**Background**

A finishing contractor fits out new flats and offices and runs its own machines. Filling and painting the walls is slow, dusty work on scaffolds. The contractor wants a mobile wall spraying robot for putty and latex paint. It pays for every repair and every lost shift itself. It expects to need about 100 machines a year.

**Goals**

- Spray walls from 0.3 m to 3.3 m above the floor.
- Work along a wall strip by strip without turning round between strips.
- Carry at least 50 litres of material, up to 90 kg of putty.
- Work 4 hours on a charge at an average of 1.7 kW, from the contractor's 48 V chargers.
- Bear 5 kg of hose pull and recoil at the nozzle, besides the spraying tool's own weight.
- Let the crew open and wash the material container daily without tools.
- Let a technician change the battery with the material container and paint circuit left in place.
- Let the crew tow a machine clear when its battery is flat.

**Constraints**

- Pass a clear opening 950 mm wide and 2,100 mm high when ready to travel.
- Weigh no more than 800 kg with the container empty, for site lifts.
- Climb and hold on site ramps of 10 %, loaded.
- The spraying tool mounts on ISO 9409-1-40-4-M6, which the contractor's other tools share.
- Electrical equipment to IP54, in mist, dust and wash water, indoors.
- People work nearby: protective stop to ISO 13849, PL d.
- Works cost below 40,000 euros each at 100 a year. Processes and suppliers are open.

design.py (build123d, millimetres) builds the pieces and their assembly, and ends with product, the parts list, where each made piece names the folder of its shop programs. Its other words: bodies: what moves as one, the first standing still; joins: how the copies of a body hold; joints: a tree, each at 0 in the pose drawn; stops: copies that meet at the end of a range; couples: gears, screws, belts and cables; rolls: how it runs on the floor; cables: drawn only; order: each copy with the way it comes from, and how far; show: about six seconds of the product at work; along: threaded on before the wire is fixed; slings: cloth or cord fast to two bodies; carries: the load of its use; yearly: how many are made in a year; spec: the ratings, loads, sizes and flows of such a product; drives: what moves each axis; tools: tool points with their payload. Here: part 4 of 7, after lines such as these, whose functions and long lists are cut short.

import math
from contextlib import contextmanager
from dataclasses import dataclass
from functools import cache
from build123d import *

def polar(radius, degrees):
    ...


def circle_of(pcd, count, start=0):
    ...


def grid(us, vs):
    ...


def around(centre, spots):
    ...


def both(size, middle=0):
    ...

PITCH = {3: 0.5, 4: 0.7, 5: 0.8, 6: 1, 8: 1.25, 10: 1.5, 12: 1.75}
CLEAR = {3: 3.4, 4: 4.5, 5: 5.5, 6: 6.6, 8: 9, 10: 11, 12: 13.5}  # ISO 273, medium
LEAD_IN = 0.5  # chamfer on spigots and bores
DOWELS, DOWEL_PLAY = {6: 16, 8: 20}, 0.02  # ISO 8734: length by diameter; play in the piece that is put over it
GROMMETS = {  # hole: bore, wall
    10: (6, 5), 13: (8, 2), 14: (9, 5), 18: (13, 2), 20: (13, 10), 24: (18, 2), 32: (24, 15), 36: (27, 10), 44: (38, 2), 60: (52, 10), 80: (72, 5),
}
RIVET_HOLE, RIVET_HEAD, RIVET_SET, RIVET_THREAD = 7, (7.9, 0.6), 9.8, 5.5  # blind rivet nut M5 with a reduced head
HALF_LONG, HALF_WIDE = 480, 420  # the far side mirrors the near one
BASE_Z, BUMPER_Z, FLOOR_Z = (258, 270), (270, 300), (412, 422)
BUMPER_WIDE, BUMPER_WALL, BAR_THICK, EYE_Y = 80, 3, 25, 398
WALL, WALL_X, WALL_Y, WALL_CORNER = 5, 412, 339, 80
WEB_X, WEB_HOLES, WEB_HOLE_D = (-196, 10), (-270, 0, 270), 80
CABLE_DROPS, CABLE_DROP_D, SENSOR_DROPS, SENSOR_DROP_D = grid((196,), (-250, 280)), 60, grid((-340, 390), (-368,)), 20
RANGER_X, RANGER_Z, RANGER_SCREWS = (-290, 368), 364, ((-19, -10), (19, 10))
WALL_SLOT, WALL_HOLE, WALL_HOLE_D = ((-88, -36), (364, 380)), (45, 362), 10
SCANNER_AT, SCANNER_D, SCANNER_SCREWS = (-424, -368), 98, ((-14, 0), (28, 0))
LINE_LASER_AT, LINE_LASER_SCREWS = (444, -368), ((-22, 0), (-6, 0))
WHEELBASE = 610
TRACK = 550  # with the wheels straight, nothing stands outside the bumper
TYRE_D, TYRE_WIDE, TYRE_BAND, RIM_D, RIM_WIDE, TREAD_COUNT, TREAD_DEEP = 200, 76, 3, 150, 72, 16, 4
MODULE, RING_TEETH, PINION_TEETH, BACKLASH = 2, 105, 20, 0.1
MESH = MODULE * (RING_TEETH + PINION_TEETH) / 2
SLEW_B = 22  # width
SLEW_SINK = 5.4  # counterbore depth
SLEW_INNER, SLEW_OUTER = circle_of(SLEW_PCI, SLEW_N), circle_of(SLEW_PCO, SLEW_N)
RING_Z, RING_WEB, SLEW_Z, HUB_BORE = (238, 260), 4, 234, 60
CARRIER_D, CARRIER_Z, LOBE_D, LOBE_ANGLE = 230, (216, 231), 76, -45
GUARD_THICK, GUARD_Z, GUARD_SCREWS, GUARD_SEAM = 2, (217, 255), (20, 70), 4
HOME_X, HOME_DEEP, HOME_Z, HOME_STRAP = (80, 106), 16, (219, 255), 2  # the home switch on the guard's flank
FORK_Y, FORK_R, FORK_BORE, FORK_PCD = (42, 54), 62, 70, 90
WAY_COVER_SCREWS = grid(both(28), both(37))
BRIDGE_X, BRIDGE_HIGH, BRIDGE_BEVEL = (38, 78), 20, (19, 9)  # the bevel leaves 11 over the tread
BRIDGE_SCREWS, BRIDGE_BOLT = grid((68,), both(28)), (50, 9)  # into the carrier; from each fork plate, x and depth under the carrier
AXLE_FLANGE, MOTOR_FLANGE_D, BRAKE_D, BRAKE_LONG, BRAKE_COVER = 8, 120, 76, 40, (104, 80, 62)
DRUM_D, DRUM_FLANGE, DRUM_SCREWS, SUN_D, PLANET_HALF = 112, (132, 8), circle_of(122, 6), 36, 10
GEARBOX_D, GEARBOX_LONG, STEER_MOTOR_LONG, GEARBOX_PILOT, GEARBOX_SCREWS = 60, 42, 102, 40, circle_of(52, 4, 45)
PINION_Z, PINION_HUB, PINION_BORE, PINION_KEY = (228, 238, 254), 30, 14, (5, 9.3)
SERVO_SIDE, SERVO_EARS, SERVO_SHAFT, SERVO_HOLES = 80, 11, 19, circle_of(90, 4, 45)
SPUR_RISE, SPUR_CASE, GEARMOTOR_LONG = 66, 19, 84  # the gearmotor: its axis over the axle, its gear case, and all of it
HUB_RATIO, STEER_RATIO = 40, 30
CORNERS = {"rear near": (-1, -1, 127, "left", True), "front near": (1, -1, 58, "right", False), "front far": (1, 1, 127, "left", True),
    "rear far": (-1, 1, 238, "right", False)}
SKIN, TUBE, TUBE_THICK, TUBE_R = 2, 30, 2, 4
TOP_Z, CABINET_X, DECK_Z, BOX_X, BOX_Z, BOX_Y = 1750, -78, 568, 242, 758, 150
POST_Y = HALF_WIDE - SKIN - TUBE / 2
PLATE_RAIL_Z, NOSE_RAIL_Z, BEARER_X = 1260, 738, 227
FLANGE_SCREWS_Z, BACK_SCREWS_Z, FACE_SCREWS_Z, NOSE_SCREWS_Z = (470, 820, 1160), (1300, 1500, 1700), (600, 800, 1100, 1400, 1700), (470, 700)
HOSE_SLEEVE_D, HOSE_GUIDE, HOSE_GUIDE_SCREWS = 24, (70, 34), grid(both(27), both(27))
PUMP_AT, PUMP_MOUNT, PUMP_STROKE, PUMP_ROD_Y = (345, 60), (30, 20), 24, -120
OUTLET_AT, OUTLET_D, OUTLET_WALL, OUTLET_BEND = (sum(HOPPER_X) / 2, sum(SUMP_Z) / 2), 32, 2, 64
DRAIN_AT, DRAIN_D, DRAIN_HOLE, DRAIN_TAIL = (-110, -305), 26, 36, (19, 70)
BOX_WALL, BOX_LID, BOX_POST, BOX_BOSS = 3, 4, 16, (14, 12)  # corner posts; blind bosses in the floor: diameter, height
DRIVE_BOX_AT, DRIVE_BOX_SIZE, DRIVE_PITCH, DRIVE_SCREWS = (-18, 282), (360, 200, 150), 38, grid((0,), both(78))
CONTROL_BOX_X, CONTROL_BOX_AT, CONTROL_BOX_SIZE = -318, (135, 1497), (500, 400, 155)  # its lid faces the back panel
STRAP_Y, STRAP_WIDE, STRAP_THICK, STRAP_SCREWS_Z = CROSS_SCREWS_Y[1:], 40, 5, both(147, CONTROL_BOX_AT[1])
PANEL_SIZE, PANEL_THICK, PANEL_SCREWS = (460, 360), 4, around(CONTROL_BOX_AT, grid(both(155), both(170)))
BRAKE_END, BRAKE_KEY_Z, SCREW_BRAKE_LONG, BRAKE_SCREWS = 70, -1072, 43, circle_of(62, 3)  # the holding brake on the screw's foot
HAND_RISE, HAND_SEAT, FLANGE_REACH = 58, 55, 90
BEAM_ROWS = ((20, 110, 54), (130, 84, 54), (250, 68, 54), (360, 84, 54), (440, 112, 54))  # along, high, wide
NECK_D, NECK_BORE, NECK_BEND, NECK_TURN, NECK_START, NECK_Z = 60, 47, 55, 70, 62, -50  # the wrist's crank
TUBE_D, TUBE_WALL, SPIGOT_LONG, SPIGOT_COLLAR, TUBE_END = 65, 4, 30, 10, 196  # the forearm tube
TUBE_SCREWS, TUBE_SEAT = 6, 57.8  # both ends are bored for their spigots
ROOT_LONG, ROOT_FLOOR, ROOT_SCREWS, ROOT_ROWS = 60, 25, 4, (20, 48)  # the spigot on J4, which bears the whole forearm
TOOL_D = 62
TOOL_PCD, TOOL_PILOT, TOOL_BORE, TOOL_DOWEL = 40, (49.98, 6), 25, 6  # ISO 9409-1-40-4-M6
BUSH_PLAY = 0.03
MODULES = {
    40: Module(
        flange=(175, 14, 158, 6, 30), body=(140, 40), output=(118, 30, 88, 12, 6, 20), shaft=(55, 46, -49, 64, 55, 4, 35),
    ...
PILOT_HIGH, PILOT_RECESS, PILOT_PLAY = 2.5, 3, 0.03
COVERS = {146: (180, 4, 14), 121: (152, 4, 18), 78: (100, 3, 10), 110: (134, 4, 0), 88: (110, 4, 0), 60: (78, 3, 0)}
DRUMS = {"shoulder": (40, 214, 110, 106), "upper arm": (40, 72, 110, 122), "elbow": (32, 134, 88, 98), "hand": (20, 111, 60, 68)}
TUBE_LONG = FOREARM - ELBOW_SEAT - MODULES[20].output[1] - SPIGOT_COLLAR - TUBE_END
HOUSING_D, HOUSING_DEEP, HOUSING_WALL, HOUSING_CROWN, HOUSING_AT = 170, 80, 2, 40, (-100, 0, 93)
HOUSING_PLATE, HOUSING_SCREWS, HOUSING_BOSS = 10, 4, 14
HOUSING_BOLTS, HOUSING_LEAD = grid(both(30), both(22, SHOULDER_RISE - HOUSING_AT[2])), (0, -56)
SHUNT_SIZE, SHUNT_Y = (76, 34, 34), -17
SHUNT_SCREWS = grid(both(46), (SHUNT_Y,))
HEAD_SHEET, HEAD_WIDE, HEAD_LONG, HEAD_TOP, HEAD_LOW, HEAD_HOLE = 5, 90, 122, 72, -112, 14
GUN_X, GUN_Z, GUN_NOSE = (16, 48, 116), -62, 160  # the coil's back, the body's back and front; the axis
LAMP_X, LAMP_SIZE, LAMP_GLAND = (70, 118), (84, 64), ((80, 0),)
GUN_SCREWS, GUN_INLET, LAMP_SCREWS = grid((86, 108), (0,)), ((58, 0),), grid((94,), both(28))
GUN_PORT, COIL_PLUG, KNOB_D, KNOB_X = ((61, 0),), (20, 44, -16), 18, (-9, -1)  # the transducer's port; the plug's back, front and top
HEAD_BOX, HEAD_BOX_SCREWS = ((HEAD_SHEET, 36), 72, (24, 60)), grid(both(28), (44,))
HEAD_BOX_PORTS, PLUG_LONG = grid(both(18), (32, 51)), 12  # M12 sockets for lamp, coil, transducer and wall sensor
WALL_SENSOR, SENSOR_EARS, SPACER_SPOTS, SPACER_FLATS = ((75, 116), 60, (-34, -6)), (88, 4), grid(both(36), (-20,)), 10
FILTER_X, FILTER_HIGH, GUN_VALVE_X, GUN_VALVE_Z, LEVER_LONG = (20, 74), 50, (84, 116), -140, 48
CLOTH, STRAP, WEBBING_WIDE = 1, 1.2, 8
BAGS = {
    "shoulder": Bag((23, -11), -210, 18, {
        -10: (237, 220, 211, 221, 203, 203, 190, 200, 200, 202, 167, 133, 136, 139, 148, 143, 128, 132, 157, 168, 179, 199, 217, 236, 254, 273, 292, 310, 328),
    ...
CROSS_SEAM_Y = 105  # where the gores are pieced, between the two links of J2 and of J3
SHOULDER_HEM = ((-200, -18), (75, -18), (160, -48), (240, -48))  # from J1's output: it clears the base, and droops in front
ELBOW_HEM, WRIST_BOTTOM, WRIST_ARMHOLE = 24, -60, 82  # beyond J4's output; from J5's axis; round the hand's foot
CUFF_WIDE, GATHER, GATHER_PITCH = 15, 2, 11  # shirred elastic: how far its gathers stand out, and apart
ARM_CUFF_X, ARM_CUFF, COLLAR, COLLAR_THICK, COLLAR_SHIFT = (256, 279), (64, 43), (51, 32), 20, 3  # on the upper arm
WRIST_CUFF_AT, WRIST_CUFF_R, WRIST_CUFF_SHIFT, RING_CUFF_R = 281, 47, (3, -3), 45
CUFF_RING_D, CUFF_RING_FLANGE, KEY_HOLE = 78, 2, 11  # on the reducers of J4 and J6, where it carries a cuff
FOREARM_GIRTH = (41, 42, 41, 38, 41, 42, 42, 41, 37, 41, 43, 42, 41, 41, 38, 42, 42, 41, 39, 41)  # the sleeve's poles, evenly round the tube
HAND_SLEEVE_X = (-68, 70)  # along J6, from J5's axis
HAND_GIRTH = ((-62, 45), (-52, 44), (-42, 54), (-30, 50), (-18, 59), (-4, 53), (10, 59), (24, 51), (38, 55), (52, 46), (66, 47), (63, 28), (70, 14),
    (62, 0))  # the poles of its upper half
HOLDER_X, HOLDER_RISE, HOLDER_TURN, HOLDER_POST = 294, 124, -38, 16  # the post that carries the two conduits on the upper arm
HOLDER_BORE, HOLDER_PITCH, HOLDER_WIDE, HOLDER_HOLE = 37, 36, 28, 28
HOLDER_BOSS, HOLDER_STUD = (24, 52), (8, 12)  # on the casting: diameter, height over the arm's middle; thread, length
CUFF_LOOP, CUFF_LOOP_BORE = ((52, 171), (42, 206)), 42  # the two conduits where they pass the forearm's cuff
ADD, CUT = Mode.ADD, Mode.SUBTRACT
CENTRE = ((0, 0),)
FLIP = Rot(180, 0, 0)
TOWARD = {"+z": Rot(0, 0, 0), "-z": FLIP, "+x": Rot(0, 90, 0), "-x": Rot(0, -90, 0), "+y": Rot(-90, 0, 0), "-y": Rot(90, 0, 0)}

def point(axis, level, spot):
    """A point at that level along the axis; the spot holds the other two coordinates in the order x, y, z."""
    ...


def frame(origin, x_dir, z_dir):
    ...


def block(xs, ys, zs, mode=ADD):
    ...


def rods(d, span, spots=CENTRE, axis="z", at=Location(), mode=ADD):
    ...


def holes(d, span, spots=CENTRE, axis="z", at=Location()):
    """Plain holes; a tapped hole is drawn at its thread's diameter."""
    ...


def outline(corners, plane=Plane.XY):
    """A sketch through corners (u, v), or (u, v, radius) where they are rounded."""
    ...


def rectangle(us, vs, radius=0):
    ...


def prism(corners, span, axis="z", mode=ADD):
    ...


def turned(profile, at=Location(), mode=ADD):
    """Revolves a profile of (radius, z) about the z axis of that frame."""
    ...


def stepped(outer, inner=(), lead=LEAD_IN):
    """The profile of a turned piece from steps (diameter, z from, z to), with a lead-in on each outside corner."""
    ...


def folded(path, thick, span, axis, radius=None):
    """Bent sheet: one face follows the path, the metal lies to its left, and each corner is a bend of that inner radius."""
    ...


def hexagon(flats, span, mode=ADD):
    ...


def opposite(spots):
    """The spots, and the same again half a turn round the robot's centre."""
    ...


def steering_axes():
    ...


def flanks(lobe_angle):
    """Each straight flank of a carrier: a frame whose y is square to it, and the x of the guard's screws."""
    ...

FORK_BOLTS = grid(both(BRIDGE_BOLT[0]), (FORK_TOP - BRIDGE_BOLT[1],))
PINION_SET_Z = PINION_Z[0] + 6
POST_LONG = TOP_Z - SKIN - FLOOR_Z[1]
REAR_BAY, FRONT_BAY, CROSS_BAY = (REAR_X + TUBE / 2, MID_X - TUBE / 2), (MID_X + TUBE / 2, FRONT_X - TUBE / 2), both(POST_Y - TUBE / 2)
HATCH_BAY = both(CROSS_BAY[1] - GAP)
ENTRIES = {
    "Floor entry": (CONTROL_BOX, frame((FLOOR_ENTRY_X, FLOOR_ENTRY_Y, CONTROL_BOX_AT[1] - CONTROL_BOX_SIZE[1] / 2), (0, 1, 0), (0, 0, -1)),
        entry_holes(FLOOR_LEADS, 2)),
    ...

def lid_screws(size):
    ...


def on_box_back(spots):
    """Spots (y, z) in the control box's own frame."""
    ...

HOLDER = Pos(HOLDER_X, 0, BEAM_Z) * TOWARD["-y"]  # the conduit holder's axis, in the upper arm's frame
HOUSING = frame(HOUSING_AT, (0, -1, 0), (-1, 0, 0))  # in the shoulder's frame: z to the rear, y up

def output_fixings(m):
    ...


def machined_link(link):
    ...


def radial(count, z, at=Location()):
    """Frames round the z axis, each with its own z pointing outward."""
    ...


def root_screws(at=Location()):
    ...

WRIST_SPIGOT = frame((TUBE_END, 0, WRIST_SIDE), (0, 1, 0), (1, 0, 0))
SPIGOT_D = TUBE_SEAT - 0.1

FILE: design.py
@cache
def make_wrist():
    with BuildPart() as link:
        machined_link("wrist")
        turned([(NECK_BORE / 2, 0), (SPIGOT_D / 2, 0), (SPIGOT_D / 2, SPIGOT_LONG - LEAD_IN), (SPIGOT_D / 2 - LEAD_IN, SPIGOT_LONG),
            (NECK_BORE / 2, SPIGOT_LONG)], WRIST_SPIGOT)
        for at in radial(TUBE_SCREWS, SPIGOT_LONG / 2, WRIST_SPIGOT):
            holes(5, (NECK_BORE / 2 - 2, TUBE_D / 2), at=at)
    return link.part


@cache
def make_hand():
    with BuildPart() as link:
        machined_link("hand")
    return link.part


@cache
def make_forearm_spigot():
    m = MODULES[20]
    top = SPIGOT_COLLAR + ROOT_LONG
    with BuildPart() as spigot:
        turned(stepped([(TUBE_D, 0, SPIGOT_COLLAR), (SPIGOT_D, SPIGOT_COLLAR, top)],
            [(m.pilot + PILOT_PLAY, 0, PILOT_RECESS), (m.tube[0] + 0.05, PILOT_RECESS, ROOT_FLOOR), (34, ROOT_FLOOR, top)]))
        output_fixings(m)
        holes(7.5, (m.foot, top), m.output_holes)
        for at in root_screws(Pos(0, 0, SPIGOT_COLLAR)):
            holes(5, (15, TUBE_D / 2), at=at)
    return spigot.part


@cache
def make_forearm_tube():
    with BuildPart() as tube:
        rods(TUBE_D, (0, TUBE_LONG))
        holes(TUBE_D - 2 * TUBE_WALL, (0, TUBE_LONG))
        for span in ((0, ROOT_LONG + 2), (TUBE_LONG - SPIGOT_LONG - 2, TUBE_LONG)):
            holes(TUBE_SEAT, span)
        for at in root_screws() + radial(TUBE_SCREWS, TUBE_LONG - SPIGOT_LONG / 2):
            holes(CLEAR[5], (TUBE_D / 2 - 2 * TUBE_WALL, TUBE_D / 2 + 1), at=at)
    return tube.part


TOOL_HIGH, TOOL_DOWEL_DEEP = FLANGE_REACH - HAND_SEAT - MODULES[20].output[1], 9


@cache
def make_tool_flange():
    m, step = MODULES[20], TOOL_HIGH - TOOL_PILOT[1]
    with BuildPart() as flange:
        turned(stepped([(TOOL_D, 0, step), (TOOL_PILOT[0], step, TOOL_HIGH)],
            [(m.pilot + PILOT_PLAY, 0, PILOT_RECESS), (m.tube[0] + 0.05, PILOT_RECESS, m.foot), (TOOL_BORE, m.foot, TOOL_HIGH)]))
        output_fixings(m)
        holes(7.5, (m.foot, TOOL_HIGH), m.output_holes)
        holes(6, (0, TOOL_HIGH), circle_of(TOOL_PCD, 4, 45))
        holes(TOOL_DOWEL, (TOOL_HIGH - TOOL_DOWEL_DEEP, TOOL_HIGH), [(TOOL_PCD / 2, 0)])
    return flange.part


# ======== Round housing on the shoulder: z to the rear ========
@cache
def make_housing_plate():
    r = HOUSING_D / 2 - HOUSING_WALL - 0.4
    with BuildPart() as plate:
        rods(2 * r, (0, HOUSING_PLATE))
        holes(CLEAR[5], (0, HOUSING_PLATE), HOUSING_BOLTS)
        holes(4, (0, HOUSING_PLATE), SHUNT_SCREWS)
        holes(20, (0, HOUSING_PLATE), [HOUSING_LEAD])
        for at in radial(HOUSING_SCREWS, HOUSING_PLATE / 2, Rot(0, 0, 45)):
            holes(4, (r - 10, r), at=at)
    return plate.part


def dome_profile(wall):
    """The inside of the housing's shell, or what lies that far outside it; the crown is on z = 0 and the rim above."""
    r, rim = HOUSING_D / 2 - HOUSING_WALL, HOUSING_DEEP - HOUSING_WALL
    return [(0, -wall), (r + wall, -wall, r - HOUSING_CROWN / 2 + wall), (r + wall, rim), (0, rim)]


DOME = HOUSING * Pos(0, 0, HOUSING_DEEP - HOUSING_WALL) * FLIP


@cache
def make_housing_dome():
    with BuildPart() as dome:
        turned(dome_profile(HOUSING_WALL))
        turned(dome_profile(0), mode=CUT)
        for at in radial(HOUSING_SCREWS, HOUSING_DEEP - HOUSING_WALL - HOUSING_PLATE / 2, Rot(0, 0, 45)):
            holes(CLEAR[4], (HOUSING_D / 2 - 2 * HOUSING_WALL, HOUSING_D / 2), at=at)
    return dome.part


@cache
def make_shunt_regulator():
    wide, high, deep = SHUNT_SIZE
    with BuildPart() as shunt:
        prism(rectangle(both(wide / 2 + 14), both(high / 2, SHUNT_Y), 3), (0, 3))
        block(both(wide / 2), both(high / 2, SHUNT_Y), (3, deep - 8))
        for x in range(-35, 36, 10):  # fins
            block(both(1.5, x), both(high / 2, SHUNT_Y), (deep - 8, deep))
        holes(CLEAR[4], (0, 3), SHUNT_SCREWS)
    return shunt.part


@cache
def make_shoulder_gland():
    with BuildPart() as gland:
        rods(12, (-9, 0))
        hexagon(15, (0, 5))
        turned([(0, 5), (7, 5), (7, 18, 4), (0, 18)])
        holes(5, (-9, 18))
    return gland.part


# ======== Spray head: x toward the wall, from the tool flange ========
@cache
def make_head_bracket():
    with BuildPart() as bracket:
        folded([(HEAD_LONG, HEAD_TOP), (0, HEAD_TOP), (0, HEAD_LOW), (HEAD_LONG, HEAD_LOW)], HEAD_SHEET, both(HEAD_WIDE / 2), "y", 6)
        holes(CLEAR[6], (0, HEAD_SHEET), circle_of(TOOL_PCD, 4, 45), "x")
        holes(TOOL_BORE, (0, HEAD_SHEET), axis="x")
        holes(TOOL_DOWEL + DOWEL_PLAY, (0, HEAD_SHEET), [spot_of(HEAD.inverse() * TOOL, TOOL_PCD / 2, 0, 0)[1:]], "x")
        holes(CLEAR[5], (HEAD_TOP - HEAD_SHEET, HEAD_TOP), LAMP_SCREWS)
        holes(CLEAR[5], (HEAD_LOW, HEAD_LOW + HEAD_SHEET), GUN_SCREWS)
        holes(14, (HEAD_LOW, HEAD_LOW + HEAD_SHEET), GUN_INLET)
        holes(12, (HEAD_TOP - HEAD_SHEET, HEAD_TOP), LAMP_GLAND)
        holes(CLEAR[8], (0, HEAD_SHEET), [(0, GUN_Z)], "x")
        holes(CLEAR[5], (0, HEAD_SHEET), SPACER_SPOTS + HEAD_BOX_SCREWS, "x")
    return bracket.part


@cache
def make_centring_bush():
    """Along z, in the bracket and the tool flange's bore."""
    with BuildPart() as bush:
        turned(stepped([(TOOL_BORE - BUSH_PLAY, -HEAD_SHEET, HEAD_SHEET)], [(HEAD_HOLE + 5, -HEAD_SHEET, 0), (HEAD_HOLE, 0, HEAD_SHEET)]))
    return bush.part


GUN_TOP = GUN_Z + 21


@cache
def make_spray_gun():
    shelf, axis, (coil, back, front) = HEAD_LOW + HEAD_SHEET, [(0, GUN_Z)], GUN_X
    with BuildPart() as gun:
        prism(rectangle(both(19), (shelf, GUN_TOP), 4), (back, front), "x")
        rods(34, (coil, back), axis, "x")  # needle spring and coil
        for x in range(coil, back - 4, 6):
            rods(42, (x, x + 3), axis, "x")
        prism(rectangle(COIL_PLUG[:2], both(13), 3), (GUN_Z + 14, COIL_PLUG[2]))  # EN 175301-803 A
        for x, z in grid((back + 12, front - 12), (GUN_Z + 8, shelf + 12)):  # the screws of the two side covers
            rods(8, both(22), [(x, z)], "y")
        rods(24, both(24), [((back + front) / 2, GUN_Z - 13)], "y")  # the plugs of the circulation ports
        holes(8, (coil, coil + 12), axis, "x")
        holes(12, (GUN_TOP - 10, GUN_TOP), GUN_PORT)
        rods(22.2, (116, 126), axis, "x")  # 7/8-14 nose
        rods(32, (124, 138), axis, "x")  # guard's hand nut
        rods(24, (138, GUN_NOSE), axis, "x")
        rods(9, (GUN_Z - 16, GUN_Z + 30), [(150, 0)])  # reversible tip
        block((138, 162), both(2), (GUN_Z + 26, GUN_Z + 38))
        for side in (-1, 1):  # the guard's horns
            prism([(152, GUN_Z + side * 7), (184, GUN_Z + side * 22), (184, GUN_Z + side * 27), (148, GUN_Z + side * 11)], both(9), "y")
        holes(1, (GUN_NOSE - 4, GUN_NOSE), axis, "x")
        holes(5, (shelf, shelf + 12), GUN_SCREWS)
        holes(12, (shelf, shelf + 12), GUN_INLET)
    return gun.part


@cache
def make_needle_knob():
    """Sets the needle's stroke, from behind the bracket."""
    with BuildPart() as knob:
        rods(KNOB_D, KNOB_X, [(0, GUN_Z)], "x")
        holes(2, KNOB_X, around((0, GUN_Z), circle_of(KNOB_D + 0.6, 12)), "x")
        rods(8, (KNOB_X[1], GUN_X[0] + 10), [(0, GUN_Z)], "x")
    return knob.part


@cache
def make_gun_transducer():
    """Its seat on z = 0."""
    with BuildPart() as sensor:
        rods(12, (-9, 0))
        hexagon(19, (0, 8))
        turned(stepped([(18, 8, 28), (12, 28, 36)]))
    return sensor.part


@cache
def make_gun_filter():
    """Inlet block with the tip filter; a captive hollow screw seals it on the cone in the gun's inlet."""
    low, (back, front) = HEAD_LOW - FILTER_HIGH, FILTER_X
    with BuildPart() as inlet:
        prism(rectangle(FILTER_X, (low, HEAD_LOW), 8), both(22), "y")
        rods(36, (-36, 0), [(back + 22, GUN_VALVE_Z)], "y")  # the filter's bowl
        prism(around((back + 22, GUN_VALVE_Z), circle_of(22, 6)), (-44, -36), "y")
        rods(12, (HEAD_LOW, HEAD_LOW + HEAD_SHEET + 12), GUN_INLET)
        prism(around(GUN_INLET[0], circle_of(19.6, 6)), (low - 6, low))  # the screw's head
        holes(14, (front - 10, front), [(0, GUN_VALVE_Z)], "x")
    return inlet.part


SWIVEL, SWIVEL_REACH = Pos(sum(GUN_VALVE_X) / 2, 0, GUN_VALVE_Z - 28) * Rot(0, 70, 0) * Rot(-25, 0, 0), 22  # the port trails toward the hose


@cache
def make_gun_valve():
    """Ball valve with a union to the filter and the hose's swivel under it; the lever stands open."""
    (back, front), axis = GUN_VALVE_X, [(0, GUN_VALVE_Z)]
    with BuildPart() as valve:
        prism(rectangle(both(15), both(16, GUN_VALVE_Z), 3), GUN_VALVE_X, "x")
        prism(around(axis[0], circle_of(24, 6)), (FILTER_X[1], back), "x")
        rods(14, (FILTER_X[1] - 9, FILTER_X[1]), axis, "x")
        rods(20, (GUN_VALVE_Z - 37, GUN_VALVE_Z - 16), [((back + front) / 2, 0)])
        rods(15, (-SWIVEL_REACH, 0), at=SWIVEL)
        rods(10, (front, front + 9), axis, "x")
        prism(rectangle(both(7), (GUN_VALVE_Z - LEVER_LONG, GUN_VALVE_Z + 8), 5), (front + 4, front + 7), "x")
    return valve.part


@cache
def make_head_box():
    (back, front), wide, heights = HEAD_BOX
    with BuildPart() as box:
        prism(rectangle(both(wide / 2), heights, 4), (back, front), "x")
        rods(14, (front, front + PLUG_LONG), HEAD_BOX_PORTS, "x")
        rods(14, (-wide / 2 - 8, 0), [((back + front) / 2, sum(heights) / 2)], "y")  # for the cable from the conduit
        rods(10, (heights[0] - 6, heights[0]), [(front - 8, 0)])  # for the lead through the arm
        holes(5, (back, back + 9), HEAD_BOX_SCREWS, "x")
    return box.part


@cache
def make_sensor_spacer():
    """Along z, from the bracket to the wall sensor."""
    long = WALL_SENSOR[0][0] - HEAD_SHEET
    with BuildPart() as spacer:
        hexagon(SPACER_FLATS, (0, long))
        for span in ((0, 10), (long - 10, long)):
            holes(5, span)
    return spacer.part


@cache
def make_wall_sensor():
    (back, front), wide, heights = WALL_SENSOR
    beams = grid((-20, 0, 20), (sum(heights) / 2,))
    with BuildPart() as sensor:
        prism(rectangle(both(wide / 2), heights, 5), (back, front), "x")
        prism(rectangle(both(SENSOR_EARS[0] / 2), heights, 5), (back, back + SENSOR_EARS[1]), "x")
        rods(18, (front, front + 8), beams, "x")  # hoods against the mist
        holes(15, (front + 1, front + 8), beams, "x")
        rods(12, (back - PLUG_LONG, back), [(-21, sum(heights) / 2)], "x")
        holes(CLEAR[5], (back, front), SPACER_SPOTS, "x")
    return sensor.part


@cache
def make_head_lamp():
    wide, high = LAMP_SIZE
    top = HEAD_TOP - HEAD_SHEET
    with BuildPart() as lamp:
        prism(rectangle(both(wide / 2), (top - high, top), 6), LAMP_X, "x")
        for y in range(-32, 33, 16):  # cooling fins
            block((LAMP_X[0] - 16, LAMP_X[0]), both(1.5, y), (top - high + 6, top - 6))
        rods(10, (top, HEAD_TOP + 3), LAMP_GLAND)
        holes(5, (top - 10, top), LAMP_SCREWS)
    return lamp.part


@cache
def make_lamp_lens():
    wide, high = LAMP_SIZE
    top = HEAD_TOP - HEAD_SHEET
    with BuildPart() as lens:
        prism(rectangle(both(wide / 2 - 4), (top - high + 4, top - 4), 4), (LAMP_X[1], LAMP_X[1] + 4), "x")
    return lens.part


# ======== Jacket ========
ARMHOLE_GORE = 1  # of the wrist's bag: it lies flat against the hand
TOP_GORE = 3  # on the shoulder the round housing parts it, and on the elbow it ends at the conduit holder
CUFF_RINGS = {"J4": MODULES[20].output[1] + ELBOW_HEM + CUFF_WIDE - MODULES[20].flange[1],
    "J6": HAND_SLEEVE_X[1] + CLOTH + CUFF_WIDE - HAND_SEAT - MODULES[20].flange[1]}


def draped(poles):
    """The curve in which cloth hangs along those poles."""
    p, last = [Vector(pole) for pole in poles], len(poles) - 3
    start, end = ([(a + b * 4 + c) / 6, (b * 2 + c) / 3] for a, b, c in (p[:3], p[:-4:-1]))
    return Edge.make_bspline([*start, *p[2:-2], *end[::-1]], [0, 0, 0, *range(last + 1), last, last, last], 3)


def bag_frame(bag):
    (x, _, z), (forward, aside) = {"shoulder": J2, "elbow": J3, "wrist": J5}[bag].position, BAGS[bag].lean
    return Pos(x, 0, z) * Rot(0, forward, 0) * Rot(aside, 0, 0)


@cache
def seam(bag, k):
    """Where gore k meets the one before it."""
    shape = BAGS[bag]
    (a, first), (b, second) = (list(shape.gores.items())[j % len(shape.gores)] for j in (k - 1, k))
    (ax, ay), (bx, by), sine = polar(1, a), polar(1, b), math.sin(math.radians(b - a))
    return draped([((p * by - q * ay) / sine, (q * ax - p * bx) / sine, shape.start + j * shape.step) for j, (p, q) in enumerate(zip(first, second))])


@cache
def whole_gore(bag, k):
    """The inside of the cloth from seam to seam, looking outward, before its ends are cut."""
    face = Face.make_surface_from_curves(seam(bag, k), seam(bag, k + 1))
    return face if face.normal_at(0.5, 0.5).dot(Vector(polar(1, list(BAGS[bag].gores)[k]))) > 0 else -face

@cache
def bag_ends(bag):
    """All that is cut off a bag: what lies beyond its hems and cuffs, and its holes."""
    cuff_half = (ARM_CUFF_X[1] - ARM_CUFF_X[0]) / 2
    with BuildPart() as waste:
        if bag == "shoulder":
            with Locations(SHOULDER):
                add(extrude(outline([*SHOULDER_HEM, (600, -48), (600, -500), (-200, -500)], Plane.XZ), 400, both=True, mode=Mode.PRIVATE))
            rods(600, (-cuff_half, 900), at=ARM_CUFF_FRAME)
            turned(dome_profile(HOUSING_WALL + CLOTH / 2), SHOULDER * DOME)
            for screw in radial(HOUSING_SCREWS, HOUSING_PLATE / 2, SHOULDER * HOUSING * Rot(0, 0, 45)):
                rods(KEY_HOLE, both(4, HOUSING_D / 2), at=screw)
        elif bag == "elbow":
            rods(600, (-900, cuff_half), at=ARM_CUFF_FRAME)
            rods(900, (0, 900), at=END_PANELS[bag])
            rods(HOLDER_HOLE, (0, HOLDER_RISE), at=UPPER * HOLDER)
        else:
            rods(600, (-600, CUFF_WIDE), at=WRIST_CUFF_FRAME)
            rods(900, (0, 600), at=END_PANELS[bag])
            rods(WRIST_ARMHOLE, both(5), at=HAND)
    return bag_frame(bag).inverse() * waste.part


@cache
def gore_face(bag, half, k):
    """A gore, or its near or far half at the cross seam; the round housing parts one of them."""
    face = whole_gore(bag, k) - bag_ends(bag)
    if half:
        other = Pos(0, CROSS_SEAM_Y + (-500 if half == "far" else 500), 0) * Box(4000, 1000, 4000)
        face -= bag_frame(bag).inverse() * other
    return face.faces().sort_by(Axis.Z)[0 if half == "low" else -1]


@cache
def make_gore(bag, half, k):
    face = gore_face(bag, half, k)
    with BuildPart() as gore:
        thicken(face, CLOTH)
    return gore.part


@cache
def make_end_panel(bag):
    """The flat panel that shuts a bag's end, with a hole for the link or ring under its cuff."""
    to_panel, beyond = END_PANELS[bag].inverse() * bag_frame(bag), Pos(0, 0, 1000) * Box(2000, 2000, 2000)
    edges = [edge for k in range(len(BAGS[bag].gores)) for edge in (to_panel * whole_gore(bag, k) - beyond).edges()]
    rim = [edge for edge in edges if all(abs((edge @ t).Z) < 0.001 for t in (0, 0.5, 1))]
    with BuildPart() as panel:
        extrude(Face(Wire.combine(rim, 0.01)[0]), CLOTH, dir=(0, 0, 1))
        if d := {"shoulder": COVERS[DRUMS["shoulder"][2]][0], "elbow": CUFF_RING_D}.get(bag):
            holes(d + CLOTH, (0, CLOTH))
    return panel.part


@cache
def sleeve_girth(link):
    """The inside of a sleeve across its link, from seam to seam."""
    if link == "forearm":
        poles = [polar(r, 360 * k / len(FOREARM_GIRTH)) for k, r in enumerate(FOREARM_GIRTH)]
        return draped(poles + poles[:3]).trim(0.0002, 0.9998)
    poles = [(y, -z) for y, z in HAND_GIRTH[:-1]] + list(HAND_GIRTH[::-1])
    girth = draped([(-80, poles[0][1]), *poles, (-80, poles[-1][1])])
    return split(girth, Plane.YZ.offset(-HAND_RISE)).edge()


@cache
def sleeve_face(link):
    start, end = (ELBOW_HEM + CLOTH + CUFF_WIDE, WRIST_CUFF_AT) if link == "forearm" else (CLOTH, CLOTH + HAND_SLEEVE_X[1] - HAND_SLEEVE_X[0])
    face = Face.extrude(Pos(0, 0, start) * sleeve_girth(link), (0, 0, end - start))
    return face if face.normal_at(0.5, 0.5).dot(face.position_at(0.5, 0.5)) > 0 else -face


@cache
def make_sleeve(link):
    face = sleeve_face(link)
    with BuildPart() as sleeve:
        thicken(face, CLOTH)
    return sleeve.part


@cache
def make_hand_panel(end):
    girth = sleeve_girth("hand")
    with BuildPart() as panel:
        extrude(Face(Wire([girth, Edge.make_line(girth @ 1, girth @ 0)])), CLOTH, dir=(0, 0, 1))
        if end == "front":
            holes(CUFF_RING_D + CLOTH, (0, CLOTH))
    return panel.part


def gathered(a, b):
    """An oval of those half axes, shirred all round."""
    oval = Edge.make_ellipse(a, b)
    count = 2 * round(oval.length / GATHER_PITCH)
    nodes = [oval @ (k / count) for k in range(count)]
    crests = [oval @ ((k + 0.5) / count) + (oval % ((k + 0.5) / count)).cross(Vector(0, 0, GATHER * (-1) ** k)) for k in range(count)]
    return Face(Wire([Edge.make_three_point_arc(start, crest, end) for start, crest, end in zip(nodes, crests, nodes[1:] + nodes[:1])]))


def casing(outside, bore, span, shift=(0, 0)):
    """A cuff: a tunnel of gathered cloth on an oval bore, with its edges turned in; the elastic inside it is not drawn."""
    (low, high), middle = span, sum(span) / 2
    with BuildPart() as band:
        extrude(Pos(*shift, low) * gathered(*outside), high - low)
        for grow, (start, end) in ((0, span), (CLOTH, (middle - 1, middle + 1))):
            with BuildSketch(Plane.XY.offset(start)):
                Ellipse(*(half + 2 * grow for half in bore))
            extrude(amount=end - start, mode=CUT)
        with BuildSketch(Plane.XY.offset(low + CLOTH)):
            with Locations(shift):
                Ellipse(*(half - GATHER - CLOTH for half in outside))
            Ellipse(*(half + CLOTH for half in bore), mode=CUT)
        extrude(amount=high - low - 2 * CLOTH, mode=CUT)
    return band.part


@cache
def make_cuff(bore, r):
    with BuildPart() as band:
        extrude(gathered(r, r), CUFF_WIDE)
        holes(bore, (0, CUFF_WIDE))
    return band.part


@cache
def make_wrist_cuff():
    return casing((WRIST_CUFF_R,) * 2, (TUBE_D / 2,) * 2, (0, CUFF_WIDE), WRIST_CUFF_SHIFT)


@cache
def make_upper_arm_cuff():
    return casing(ARM_CUFF, COLLAR, both((ARM_CUFF_X[1] - ARM_CUFF_X[0]) / 2))


@cache
def make_cuff_collar():
    """Two of them fill out the upper arm's waist under the cuff."""
    _, high, wide = BEAM_ROWS[2]
    with BuildPart() as collar:
        with BuildSketch():
            Ellipse(*COLLAR)
            with Locations((0, -COLLAR_SHIFT)):
                Ellipse(high / 2, wide / 2, mode=CUT)
            split(bisect_by=Plane.YZ.offset(0.5))
        extrude(amount=COLLAR_THICK / 2, both=True)
    return collar.part


@cache
def make_cuff_ring(axis):
    """Under the screws of a reducer's flange; on J4 it has holes for the key to the forearm tube's screws."""
    m, long = MODULES[20], CUFF_RINGS[axis]
    with BuildPart() as ring:
        turned(stepped([(m.flange[0], 0, CUFF_RING_FLANGE), (CUFF_RING_D, CUFF_RING_FLANGE, long)], [(m.body[0] + 0.1, 0, long)]))
        holes(CLEAR[m.flange[3]], (0, CUFF_RING_FLANGE), m.flange_holes)
        for at in radial(ROOT_SCREWS, m.output[1] + SPIGOT_COLLAR + ROOT_ROWS[0] - m.flange[1]) if axis == "J4" else ():
            holes(KEY_HOLE, (CUFF_RING_D / 2 - 4, CUFF_RING_D / 2), at=at)
    return ring.part


@cache
def make_cuff_strap():
    """Round the wrist's cuff with its buckle at the back, and out round the conduits."""
    r = WRIST_CUFF_R + GATHER - 0.2
    with BuildPart() as strap:
        with BuildSketch():
            with BuildLine(mode=Mode.PRIVATE):
                tab, loop = Line(Vector(CUFF_LOOP[0]).normalized() * r, CUFF_LOOP[0]), Line(*CUFF_LOOP)
            Circle(r + STRAP)
            SlotArc(tab, 2 * STRAP)
            SlotArc(loop, CUFF_LOOP_BORE + 2 * STRAP)
            with Locations((-r - 3, 0)):
                RectangleRounded(8, 16, 2)
            SlotArc(loop, CUFF_LOOP_BORE, mode=CUT)
            Circle(r, mode=CUT)
        extrude(amount=WEBBING_WIDE / 2, both=True)
    return strap.part


@cache
def make_conduit_holder():
    """Twin clip on a post whose foot is on z = 0; the conduits run along x."""
    middle = HOLDER_RISE - HOLDER_BOSS[1]
    with BuildPart() as holder:
        rods(HOLDER_STUD[0], (-HOLDER_STUD[1], 0))
        hexagon(HOLDER_POST + 1, (0, 6))
        rods(HOLDER_POST, (6, middle - HOLDER_BORE / 2 - 1))
        for wall, mode in ((4, ADD), (0, CUT)):
            with BuildSketch(Plane.YZ):
                with Locations((0, middle)):
                    SlotCenterToCenter(HOLDER_PITCH, HOLDER_BORE + 2 * wall)
            extrude(amount=HOLDER_WIDE / 2, both=True, mode=mode)
    return holder.part


# ======== The parts list, the place of each copy and the order of assembly ========
PIECES, PLACES, BODIES = {}, {}, {"base": []}
JOINS, JOINTS, COUPLES, DRIVES, STOPS, SLINGS, CABLES = [], [], [], [], [], [], []
ORDER = [[]]
ORANGE, BLACK = "#d6431c paint", "black paint"
STEEL, SHEET, ALUMINIUM = "mild steel S235", "steel DC01", "aluminium 6061-T6"


def made(material, finish, *names):
    for name in names:
        PIECES[name] = {"folder": name.lower().replace(" ", "_"), "material": material, "finish": finish}


def bought(name, sold_as, material, finish, grams, threads=(), **more):
    PIECES[name] = {"bought": sold_as, "material": material, "finish": finish, "grams": grams,
        **({"threads": list(threads)} if threads else {}), **more}


def tapped(d, span, spots=CENTRE, axis="z", male=False, pitch=None):
    return [{"male": male, "d": d, "pitch": pitch or PITCH[d], "from": point(axis, span[0], s), "to": point(axis, span[1], s)} for s in spots]


def spot_of(at, *xyz):
    return [round(v, 3) for v in (at * Pos(*xyz)).position]


def way_of(at, way):
    return [round(v, 6) for v in Axis(at * TOWARD[way]).direction]


def place(piece, at, body="base"):
    PLACES.setdefault(piece, []).append(at)
    BODIES.setdefault(body, []).append(name := f"{piece}-{len(PLACES[piece])}")
    return name


def put(copies, way, travel, at=Location(), then=None):
    """They leave that way by that travel, and then by a second move if one is given."""
    move = {"path": [[travel * v for v in way_of(at, way)], then]} if then else {"from": way_of(at, way), "travel": travel}
    ORDER[-1].append({"put": list(copies), **(move if ORDER[-1] else {})})


def fit(piece, at, way, travel, body="base", on=None, by=None):
    """Places one copy and puts it in from that way of its own frame; on and by name its join."""
    put([name := place(piece, at, body)], way, travel, at)
    if on:
        join(name, by, *([on] if isinstance(on, str) else on))
    return name


def join(copy, how, *others):
    JOINS.extend([copy, other, how] for other in others)


@contextmanager
def aside(name, way, travel, at=Location(), path=None):
    """What is put in here is built aside, and then goes in as one."""
    ORDER.append([])
    yield
    steps = ORDER.pop()
    first = not ORDER[-1]
    ORDER[-1].append({"group": name, "steps": steps})
    ORDER[-1].append({"put": ["@" + name], **({} if first else {"path": path} if path else {"from": way_of(at, way), "travel": travel})})


def screws(kind, d, length, way, level, spots, at=Location(), body="base", travel=None, black=False, then=None):
    """Screws whose heads bear at that level of the frame and look that way."""
    piece = f"{kind} screw M{d}x{length}"
    standard = {"Cap": "ISO4762", "Button": "ISO7380", "Sunk": "ISO10642", "Set": "ISO4026"}[kind]
    PIECES[piece] = {"bought": f"{standard} M{d}x{length}", "finish": "blackened steel" if black or kind in ("Button", "Set") else "zinc steel"}
    put(names := [place(piece, at * Pos(point(way[1], level, s)) * TOWARD[way], body) for s in spots], way, travel or length + 2, at, then)
    return names


def nuts(d, way, level, spots, at=Location(), body="base", travel=12):
    PIECES[f"Nut M{d}"] = {"bought": f"ISO4032 M{d}"}
    put([place(f"Nut M{d}", at * Pos(point(way[1], level, s)) * TOWARD[way], body) for s in spots], way, travel, at)


def washers(way, level, spots, at=Location()):
    PIECES["Washer M6"] = {"bought": "ISO7089 M6"}
    put([place("Washer M6", at * Pos(point(way[1], level, s)) * TOWARD[way]) for s in spots], way, 12, at)


def dowels(d, level, spots, at, body, host):
    """Pressed into the host, down to that level of the frame."""
    PIECES[piece := f"Dowel {d}"] = {"bought": f"ISO8734 {d}x{DOWELS[d]}"}
    for spot in spots:
        fit(piece, at * Pos(*spot, level), "+z", DOWELS[d] + 2, body, host, "press")


def grommets(hole, way, level, spots, at=Location(), body="base", path=None):
    bore, wall = GROMMETS[hole]
    bought(piece := f"Grommet {hole}", f"rubber grommet, hole {hole}, bore {bore}, wall {wall}", "rubber", "black rubber", round(hole / 5))
    names = [place(piece, at * Pos(point(way[1], level, s)) * TOWARD[way], body) for s in spots]
    ORDER[-1].append({"put": names, "path": path}) if path else put(names, way, wall + 6, at)


def bearing(size, sold_as, grams, at, way, travel, inner_body, outer_body):
    name = "x".join(map(str, size))
    bought(f"Inner ring {name}", sold_as, "bearing steel", "bright steel", round(0.35 * grams))
    bought(f"Outer ring {name}", sold_as, "bearing steel", "bright steel", round(0.65 * grams))
    put(rings := [place(f"Inner ring {name}", at, inner_body), place(f"Outer ring {name}", at, outer_body)], way, travel, at)
    return rings


def hinge(name, on, moves, at, way="+z", limits=None, **more):
    JOINTS.append({"name": name, "type": "hinge", "on": on, "moves": moves, "at": spot_of(at, 0, 0, 0), "axis": way_of(at, way),
        **({"range": list(limits)} if limits else {}), **more})


def on(body, at, *points):
    """Cable points (x, y, z) or (x, y, z, way) in that frame."""
    return [[body, spot_of(at, *p[:3]), *([way_of(at, p[3])] if len(p) > 3 else [])] for p in points]


def cable(d, finish, *runs):
    CABLES.append({"d": d, "finish": finish, "through": [p for run in runs for p in run]})


HALF_TURNS = (Location(), Rot(0, 0, 180))
made(STEEL, BLACK, "Base plate", "Bumper tube", "Bumper bar", "Chassis wall", "Chassis web", "Floor plate")
made("steel C45", "zinc steel", "Ring gear", "Pinion")
made(STEEL, "zinc steel", "Brake flange")
made(ALUMINIUM, "aluminium", "Steering hub", "Carrier left", "Carrier right", "Fork bridge", "Fork plate", "Rim", "Narrow rim", "Motor flange",
    "Brake cover")
made("aluminium 5052-H32", "aluminium", "Gear guard", "Guard lid", "Cable cover")
bought("Towing eye", "eye bolt DIN 580 M12", "steel", "zinc steel", 180, tapped(12, (0, -20.5), male=True))
SCANNER = "safety laser scanner 270 degrees, type 3, PL d, 24 V 8 W, IP65, with two OSSD outputs and a separate data port"
bought("Scanner body", SCANNER, "aluminium", "#c8c8c0 paint", 850, tapped(5, (0, -12), SCANNER_SCREWS))
bought("Scanner window", SCANNER, "PC", "black plastic", 200)
bought("Range laser", "laser distance sensor 4 m, 24 V 2 W", "zinc", "black plastic", 90)
bought("Laser window", "laser distance sensor 4 m, 24 V 2 W", "acrylic", "#ff2030 plastic", 1)
bought("Line laser", "line laser with wall sensor, 24 V 3 W", "aluminium", "dark grey paint", 180, tapped(5, (0, -12), LINE_LASER_SCREWS))
SLEWING = "bolted crossed roller bearing 80 x 165 x 22, static 50.9 kN"
bought("Slew outer ring", SLEWING, "bearing steel", "ground steel", 1479)
bought("Slew inner ring", SLEWING, "bearing steel", "ground steel", 1121, tapped(5, (0, SLEW_B), SLEW_INNER))
HUB = f"planetary wheel hub reducer {HUB_RATIO} to 1, 80 N m, 200 N m peak, 10 kN wheel load"
bought("Hub spindle", HUB, "steel", "grey steel", 1000, tapped(6, (FORK_Y[0], FORK_Y[0] - 11), circle_of(FORK_PCD, 4)))
bought("Hub drum", HUB, "steel", "grey steel", 2100)
bought("Hub sun shaft", HUB, "steel", "bright steel", 330)
GEARMOTOR = "flat servo gearmotor 80, 48 V 400 W, 1.27 N m, 3000 rpm, with encoder, 24 V spring-applied brake of 2.5 N m and offset spur stage 1 to 1"
bought("Gearmotor", GEARMOTOR, "aluminium", BLACK, 2500)
bought("Gearmotor shaft", GEARMOTOR, "steel", "bright steel", 350)
bought("Cable grip", "slit rubber cable grip 16 x 10 x 12 for cables of 7 and 4", "rubber", "black rubber", 2)
bought("Slot grommet", "oblong rubber grommet, slot 52 x 16, wall 5", "rubber", "black rubber", 4)
bought("Tyre", "press-on tyre 200 x 76, bore 150, treaded solid rubber on a steel band", "rubber", "black rubber", 1000)
bought("Tyre band", PIECES["Tyre"]["bought"], "steel", "blackened steel", 850)
bought("Narrow tyre", "press-on tyre 200 x 60, bore 150, treaded solid rubber on a steel band", "rubber", "black rubber", 790)
bought("Narrow tyre band", PIECES["Narrow tyre"]["bought"], "steel", "blackened steel", 670)
bought("Drive motor", "servo motor 80, 48 V 400 W, 1.27 N m, 3000 rpm, with encoder", "aluminium", BLACK, 1600)
bought("Drive motor rotor", PIECES["Drive motor"]["bought"], "steel", "bright steel", 450)
STEERING = f"servo motor 60, 48 V 200 W, 0.64 N m, battery-less multi-turn absolute encoder, with planetary gearbox {STEER_RATIO} to 1"
bought("Steering gearbox", STEERING, "aluminium", "aluminium", 750, tapped(5, (0, -12), GEARBOX_SCREWS))
bought("Steering motor", STEERING, "aluminium", BLACK, 950)
bought("Steering shaft", STEERING, "steel", "bright steel", 140)
bought("Home switch", "inductive home switch on its strap, 24 V, 8 mm range, with signal lamp", "zinc", "black plastic", 60)
bought("Home lamp", PIECES["Home switch"]["bought"], "PC", "#ff7020 plastic", 1)
bought("Wheel brake", "spring-applied brake 5 N m, 24 V 20 W, with splined stub shaft", "steel", "zinc steel", 850)
bought("Wheel brake disc", PIECES["Wheel brake"]["bought"], "steel", "grey steel", 80)


def build_chassis():
    """MIG welded, milled at the four slewing seats and powder coated, then fitted with its inner grommets."""
    level = sum(BUMPER_Z) / 2
    base = fit("Base plate", Pos(0, 0, BASE_Z[0]), "+z", 0)
    walls = [fit("Chassis wall", turn * Pos(0, 0, BASE_Z[1]), "+z", 160, on=base, by="weld") for turn in HALF_TURNS]
    for x in WEB_X:
        fit("Chassis web", Pos(x, 0, BASE_Z[1]), "+z", 160, on=[base, *walls], by="weld")
    for turn in HALF_TURNS:
        fit("Bumper bar", turn * Pos(HALF_LONG - BAR_THICK / 2, 0, level), "+z", 40, on=base, by="weld")
    for turn in HALF_TURNS:
        fit("Bumper tube", turn * Pos(0, HALF_WIDE - BUMPER_WIDE / 2, level), "+y", 100, on=["Bumper bar-1", "Bumper bar-2"], by="weld")
    fit("Floor plate", Pos(0, 0, FLOOR_Z[0]), "+z", 20, on=walls, by="weld")
    grommets(HUB_BORE, "-z", RING_Z[1], steering_axes())
    for x, way, side in zip(WEB_X, ("+x", "-x"), (1, -1)):  # through the middle window of the base plate
        for y in WEB_HOLES[::2]:
            grommets(WEB_HOLE_D, way, x + side * WALL / 2, [(y, (BASE_Z[1] + FLOOR_Z[0]) / 2)],
                path=[[60 * side, 0, 0], [0, -y / 3, 0], [0, 0, -200]])


def module_frame(corner):
    sx, sy, turn, _, _ = CORNERS[corner]
    return Pos(sx * WHEELBASE / 2, sy * TRACK / 2, 0) * Rot(0, 0, turn)


def lobe_angle(corner):
    return LOBE_ANGLE if CORNERS[corner][3] == "left" else 180 - LOBE_ANGLE


AXLE = Pos(0, 0, TYRE_D / 2) * Rot(90, 0, 0) * Rot(0, 180, 0)  # z toward the motor, y up
REVERSE = Rot(0, 180, 0)


def build_outboard_drive(corner, axle, sun):
    """Servo and brake on the two ends of the hub reducer's sun shaft."""
    fork, rotor, face = f"{corner} fork", f"{corner} rotor", FORK_Y[1] + AXLE_FLANGE
    servo, back = axle * Pos(0, 0, face) * FLIP, axle * REVERSE * Pos(0, 0, face)
    fit("Motor flange", axle * Pos(0, 0, FORK_Y[1]), "+z", 15, fork)
    put(motor := [place("Drive motor", servo * Rot(0, 0, 180), fork), place("Drive motor rotor", servo, rotor)], "+z", 50, axle)
    screws("Cap", 6, 30, "+z", face + SERVO_EARS, SERVO_HOLES, axle, fork)
    fit("Brake flange", back * Pos(0, 0, -AXLE_FLANGE), "+z", 15, fork)
    put(brake := [place("Wheel brake", back, fork), place("Wheel brake disc", back, rotor)], "+z", 45, back)
    join(brake[1], "press", sun)  # a sliding spline
    screws("Cap", 4, 50, "+z", BRAKE_LONG, BRAKE_SCREWS, back, fork)
    fit("Brake cover", back, "+z", BRAKE_COVER[2], fork)
    screws("Cap", 6, 80, "+z", BRAKE_COVER[2], SERVO_HOLES, back, fork)
    return motor


def build_gearmotor(corner, axle):
    """On the inner fork plate, keyed into the hub reducer's sun shaft."""
    fork, face = f"{corner} fork", axle * Pos(0, 0, FORK_Y[1])
    put(motor := [place("Gearmotor", face, fork), place("Gearmotor shaft", face, f"{corner} rotor")], "+z", 40, axle)
    screws("Cap", 6, 30, "+z", SPUR_CASE, SERVO_HOLES, face, fork)
    return motor


def build_wheel_module(corner):
    _, _, turn, hand, outboard = CORNERS[corner]
    at, lobe = module_frame(corner), polar(MESH, lobe_angle(corner))
    fixed, axle = at * Rot(0, 0, -turn), at * AXLE
    fork, wheel, steering, rotor = (f"{corner} {part}" for part in ("fork", "wheel", "pinion", "rotor"))
    ring = fit("Ring gear", fixed, "-z", 30)
    hung = Pos(0, 0, SLEW_Z + SLEW_B) * FLIP
    put([place("Slew outer ring", fixed * hung), place("Slew inner ring", at * hung, fork)], "-z", 30)
    screws("Cap", 5, 30, "-z", SLEW_Z + SLEW_SINK, SLEW_OUTER, fixed)
    fit("Steering hub", at, "-z", 20, fork)
    spindle = at * Pos(*lobe) * Rot(0, 0, 180 / PINION_TEETH + (turn + lobe_angle(corner)) * (1 + RING_TEETH / PINION_TEETH) - turn)
    with aside(corner + " carrier", "-z", 50):
        carrier = fit(f"Carrier {hand}", at, "+z", 0, fork)
        gearbox = at * Pos(*lobe, CARRIER_Z[0])
        put(motor := [place("Steering motor", gearbox, fork), place("Steering gearbox", gearbox, fork),
            place("Steering shaft", spindle * Pos(0, 0, CARRIER_Z[0]), steering)], "-z", 50)
        screws("Sunk", 5, 25, "+z", CARRIER_Z[1], around(lobe, GEARBOX_SCREWS), at, fork)
        pinion = fit("Pinion", spindle, "+z", 35, steering)
        screws("Set", 5, 6, "+x", PINION_BORE / 2 + 8, [(0, PINION_SET_Z)], spindle, steering)
        with aside(corner + " guard", "+z", 45):  # TIG welded
            guard = at * flanks(lobe_angle(corner))[0][0]
            band = fit("Gear guard", guard, "+z", 0, fork)
            fit("Guard lid", guard * Pos(0, 0, GUARD_Z[1]), "+z", 10, fork, band, "weld")
        (first, first_spots), (second, second_spots) = flanks(lobe_angle(corner))
        put([place("Home switch", at * first, fork), place("Home lamp", at * first, fork)], "+y", 20, at * first)
        screws("Button", 4, 10, "+y", CARRIER_D / 2 + GUARD_THICK + HOME_STRAP, first_spots, at * first, fork)
        screws("Button", 4, 8, "+y", CARRIER_D / 2 + GUARD_THICK, second_spots, at * second, fork)
    screws("Sunk", 5, 30, "-z", CARRIER_Z[0], SLEW_INNER, at, fork)
    under = at * Pos(0, 0, CARRIER_Z[0])
    for half in HALF_TURNS:
        fit("Cable grip", under * half, "-z", 160, fork, carrier, "glue")
    fit("Cable cover", under * Pos(0, 0, -GUARD_THICK), "-z", 160, fork)
    screws("Button", 4, 10, "-z", -GUARD_THICK, WAY_COVER_SCREWS, under, fork)
    put([place("Fork bridge", under * half, fork) for half in HALF_TURNS], "-z", 160)
    screws("Sunk", 6, 30, "-z", -BRIDGE_HIGH, opposite(BRIDGE_SCREWS), under, fork)
    with aside(corner + " wheel", "-z", 240):
        put(hub := [place("Hub spindle", axle, fork), place("Hub drum", axle, wheel), place("Hub sun shaft", axle, rotor),
            place("Hub spindle", axle * REVERSE, fork)], "+z", 0)
        rim, tyre, band = ("Rim", "Tyre", "Tyre band") if outboard else ("Narrow rim", "Narrow tyre", "Narrow tyre band")
        rim = fit(rim, axle, "-z", 100, wheel)
        screws("Cap", 5, 20, "+z", RIM_WIDE / 2, DRUM_SCREWS, axle, wheel)
        put([tyre := place(tyre, axle, wheel), band := place(band, axle, wheel)], "-z", 100, axle)
        join(band, "press", rim)
        for side in (axle, axle * REVERSE):
            fit("Fork plate", side * Pos(0, 0, FORK_Y[0]), "+z", 20, fork)
            screws("Sunk", 6, 20, "+z", FORK_Y[1], circle_of(FORK_PCD, 4), side, fork)
        drive = build_outboard_drive(corner, axle, hub[2]) if outboard else build_gearmotor(corner, axle)
    for side in (axle, axle * REVERSE):
        screws("Cap", 8, 30, "+z", FORK_Y[1], FORK_BOLTS, side, fork)
    straight = 180 * round(turn / 180) - turn
    hinge(f"{corner} steering", "base", fork, at, limits=(straight - 135, straight + 135))  # kept by the controller, for the cables' sake
    hinge(steering, fork, steering, at * Pos(*lobe))
    hinge(wheel, fork, wheel, axle)
    hinge(rotor, fork, rotor, axle)
    COUPLES.append({"follows": rotor, "drive": wheel, "ratio": HUB_RATIO, "between": [hub[2], hub[1]], "unit": True})
    COUPLES.append({"follows": steering, "drive": f"{corner} steering", "ratio": RING_TEETH / PINION_TEETH, "between": [pinion, ring]})
    DRIVES.append({"joint": f"{corner} steering", "by": [motor[0], motor[2]], "rated": 80, "peak": 160, "speed": 90})
    DRIVES.append({"joint": wheel, "by": drive, "rated": 45, "peak": 110, "speed": 290, "brake": True})
    return [wheel, tyre]


def ranger_frame(turn, x):
    """On the chassis wall, with the plug toward the middle."""
    return turn * Pos(x, -WALL_Y, RANGER_Z) * Rot(90, 0, 0) * Rot(0, 0, 180 * (x > 0))


def build_sensors():
    grommets(CABLE_DROP_D, "+z", FLOOR_Z[1], CABLE_DROPS)
    grommets(DRAIN_HOLE, "+z", FLOOR_Z[1], [DRAIN_AT])
    grommets(SENSOR_DROP_D, "+z", FLOOR_Z[1], opposite(SENSOR_DROPS))
    for turn in HALF_TURNS:
        grommets(WALL_HOLE_D, "-y", -WALL_Y, [WALL_HOLE], turn)
        fit("Slot grommet", turn * Pos(sum(WALL_SLOT[0]) / 2, -WALL_Y, sum(WALL_SLOT[1]) / 2) * TOWARD["-y"], "+z", 12)
        put([place("Towing eye", turn * Pos(HALF_LONG, y, sum(BUMPER_Z) / 2) * TOWARD["+x"]) for y in both(EYE_Y)], "+x", 25, turn)
        scanner, laser = turn * Pos(*SCANNER_AT, FLOOR_Z[0]), turn * Pos(*LINE_LASER_AT, FLOOR_Z[0])
        put([place("Scanner body", scanner), place("Scanner window", scanner)], "-y", 120, turn)
        fit("Line laser", laser, "-y", 80)
        screws("Cap", 5, 20, "+z", FLOOR_Z[1], around(SCANNER_AT, SCANNER_SCREWS) + around(LINE_LASER_AT, LINE_LASER_SCREWS), turn)
        for x in RANGER_X:
            at = ranger_frame(turn, x)
            put([place("Range laser", at), place("Laser window", at)], "+z", 100, at)
            screws("Button", 4, 30, "+z", 22, RANGER_SCREWS, at)


made(STEEL, BLACK, "Rear post", "Middle post", "Front post", "Rear sill", "Front sill", "Side rail", "Deck rail", "Cross rail", "Hatch sill")
made(SHEET, ORANGE, "Near panel", "Far panel", "Top panel", "Door", "Roof", "Back panel", "Battery hatch", "Near face", "Far face", "Deck", "Hood",
    "Nose panel", "Lintel", "Tie lug")
made(SHEET, BLACK, "Lift well")
made("stainless steel 304", "stainless steel", "Hopper shell", "Hopper back", "Hopper front", "Hopper outlet", "Hopper lid")
made(STEEL, "zinc steel", "Electrics plate", "Box strap")
made("FR4", "green", "Controller board")
bought("Status bar", "LED status bar 24 V 3 W, snap-in", "PC", "#f0ffb0 plastic", 50)
bought("Door handle", "recessed pull 110 x 26, for two M4 screws", "ABS", "black plastic", 11)
bought("Hinge fixed leaf", "surface hinge 52 x 46, 180 degrees", "zinc", BLACK, 35)
bought("Hinge door leaf", "surface hinge 52 x 46, 180 degrees", "zinc", BLACK, 30)
bought("Rivet nut", "steel rivet nut M5 with a reduced head, as set in a thin wall", "zinc steel", "zinc steel", 1.64,
    tapped(5, (RIVET_THREAD - RIVET_SET, -RIVET_SET)))
PIECES["Door magnet"] = {"bought": "MAGNET 12x5"}
bought("Antenna", "puck antenna 2.4 and 5 GHz, M16 stud", "ASA", "black plastic", 90, tapped(16, (0, -14), male=True, pitch=1.5))
bought("Antenna nut", "panel nut M16 x 1.5", "brass", "nickel", 7, tapped(16, (-SKIN, -SKIN - 5), pitch=1.5))
STEM = tapped(22, (0, -SKIN - 10), male=True, pitch=1)
bought("Stop button", "emergency stop 22, 40 mushroom, twist release, 2 NC", "PA6", "red plastic", 60, STEM)
bought("Reset button", "push button 22, flush, 1 NO", "PA6", "blue plastic", 35, STEM)
bought("Release switch", "key switch 22, two positions, key held while on, 1 NO and 1 NC", "PA6", "black plastic", 60, STEM)
INTERLOCK = "coded non-contact safety switch 24 V, PL e, IP67, two OSSD outputs, with actuator"
bought("Interlock switch", INTERLOCK, "PBT", "yellow plastic", 40)
bought("Interlock actuator", INTERLOCK, "PBT", "yellow plastic", 3)
bought("Isolator", "battery isolator 48 V 200 A", "PA6", "red plastic", 170, STEM)
bought("Charge socket", "charging socket 58 V 40 A, with sprung cap", "PA6", "black plastic", 60, STEM)
bought("Panel nut", "panel nut M22 x 1", "brass", "nickel", 10, tapped(22, (-SKIN, -SKIN - 5), pitch=1))
bought("Fan", "filter fan 120 x 25, 24 V 4 W", "PBT", "black plastic", 160)
bought("Battery", "lithium iron phosphate battery 48 V 173 Ah, 200 A, IP65, with fuse, protection circuit and thermistors", "steel",
    "dark grey paint", 75000)
bought("Pump mount", "rubber mount 30 x 20, M8 stud and M8 thread", "rubber", "black rubber", 45,
    tapped(8, (0, -10), male=True) + tapped(8, (PUMP_MOUNT[1], PUMP_MOUNT[1] - 9)))
PUMP = "electric airless piston pump 22 MPa, 5 l/min, brushless motor and drive 48 V 2200 W, IP55"
bought("Pump", PUMP, "aluminium", "#1f4fa0 paint", 42000)
bought("Pump rod", PUMP, "stainless steel", "chrome", 450)
bought("Manifold", "filter manifold 25 MPa with pressure transducer, relief valve and 24 V prime valve, open without current", "stainless steel", "stainless steel", 4200)
SUCTION = f"suction hose, bore {OUTLET_D}, wall 5"
bought("Hose end", SUCTION + ", straight end", "rubber", "black rubber", 22)
bought("Hopper valve", "three-way ball valve DN25 with 24 V 10 W actuator, clamp coupling 32 and hose tails 32 and 19", "stainless steel",
    "stainless steel", 1500)
bought("Level sensor", "ultrasonic level sensor 24 V 1 W, 60 to 600 mm, M12 plug", "PBT", "grey plastic", 60, STEM)
bought("Hose guide", "four-roller hose guide for 24 mm", "aluminium", "aluminium", 260, tapped(4, (0, -10), HOSE_GUIDE_SCREWS))
bought("Return bend", "return bend 25 MPa on its bracket, two swivel ports G3/8", "stainless steel", "stainless steel", 620)
for name, (_, _, passing) in ENTRIES.items():
    bought(name, f"membrane cable entry for {len(passing)} cables, wall {BOX_WALL}, IP66", "rubber", "black rubber", 2 * len(passing) + 6)

for name, size, grams, lid_grams, bosses in (
    ("Control box", CONTROL_BOX_SIZE, 4000, 2150,
        tapped(5, (BOX_BOSS[1], BOX_WALL), on_box_back(PANEL_SCREWS)) + tapped(5, (0, BOX_BOSS[1] - BOX_WALL), on_box_back(grid(STRAP_Y, STRAP_SCREWS_Z)))),
    ("Drive box", DRIVE_BOX_SIZE, 2050, 770, [])):
    sold_as, rim = "aluminium enclosure {} x {} x {}, IP66, with gasketed lid, cut-outs to order".format(*size), size[2] - BOX_LID
    bought(name, sold_as, "aluminium", "grey paint", grams, tapped(5, (rim, rim - 12), lid_screws(size)) + bosses)
    bought(name + " lid", sold_as, "aluminium", "grey paint", lid_grams)
bought("Hose clamp", "worm-drive hose clamp DIN 3017, 32 to 50, 12 wide", "stainless steel", "stainless steel", 22)
bought("Strainer", "basket strainer 170, 30 mesh", "stainless steel", "stainless steel", 260)
bought("Strainer cap", "dust cap 170 with knob", "PP", "black plastic", 75)
bought("Servo drive", "servo drive 48 V, 20 A rated, 60 A peak, CAN, with STO, brake output and an input for an outside brake release",
    "aluminium", "dark grey paint", 520)
bought("Computer", "fanless industrial computer with inertial unit, radio, EtherCAT and two terminated CAN ports, 24 V 40 W", "aluminium", "dark grey paint", 1400)
bought("Sensor hub", "sensor hub with sixteen M12 ports, 24 V 2 W, IP67", "PA6", "grey plastic", 350)
bought("Converter", "DC converter 48 V to 24 V, 350 W, fused", "aluminium", "aluminium", 900)
bought("Safety relay", "configurable safety relay 24 V 6 W, PL e, eight two-channel inputs for contacts or OSSD, six safe outputs, manual reset", "PA6",
    "yellow plastic", 450)
bought("Release unit", "brake release unit 24 V 4 A, with its own fused 3 Ah battery, protection circuit, thermistor and charger", "PA6", "grey plastic", 900)
bought("Contactor", "DC contactor 48 V 200 A with precharge, 24 V 4 W coil, covered terminals", "PA6", "black plastic", 450)
bought("Fuse holder", "fuse 150 A 80 V in its covered holder", "PA6", "black plastic", 160)
bought("Branch fuses", "covered fuse block 80 V with fuses of 15 and 50 A", "PA6", "black plastic", 120)
bought("Distribution block", "covered distribution block 48 V 200 A: feed, four outputs with fuses of 63, 50, 50 and 30 A, seven negative terminals",
    "PA6", "grey plastic", 650)


def lengthwise(x, y, z):
    return frame((x, y, z), (0, 0, 1), (1, 0, 0))


def crosswise(x, z):
    return frame((x, CROSS_BAY[0], z), (0, 0, 1), (0, 1, 0))


def tube_at(spot):
    """The frame tube in whose wall that point lies."""
    lengths = {"Rear post": POST_LONG, "Middle post": POST_LONG, "Front post": NOSE_RAIL_Z + TUBE / 2 - FLOOR_Z[1],
        "Side rail": REAR_BAY[1] - REAR_BAY[0], "Rear sill": REAR_BAY[1] - REAR_BAY[0], "Deck rail": FRONT_BAY[1] - FRONT_BAY[0],
        "Cross rail": 2 * CROSS_BAY[1], "Hatch sill": 2 * HATCH_BAY[1]}
    for piece, long in lengths.items():
        for k, at in enumerate(PLACES[piece], 1):
            x, y, z = spot_of(at.inverse(), *spot)
            if max(abs(x), abs(y)) < TUBE / 2 + 1 and 0 < z < long:
                return f"{piece}-{k}"


def rivet_nuts(way, level, spots, then=None):
    names = [place("Rivet nut", Pos(point(way[1], level, s)) * TOWARD[way]) for s in spots]
    put(names, way, RIVET_SET + 2, then=then)
    for name, spot in zip(names, spots):
        join(name, "crimp", tube_at(point(way[1], level, spot)))


def face_screws(side):
    return grid((side * POST_Y,), [z for z in FACE_SCREWS_Z if z > (BOX_Z if side > 0 else DECK_Z)])
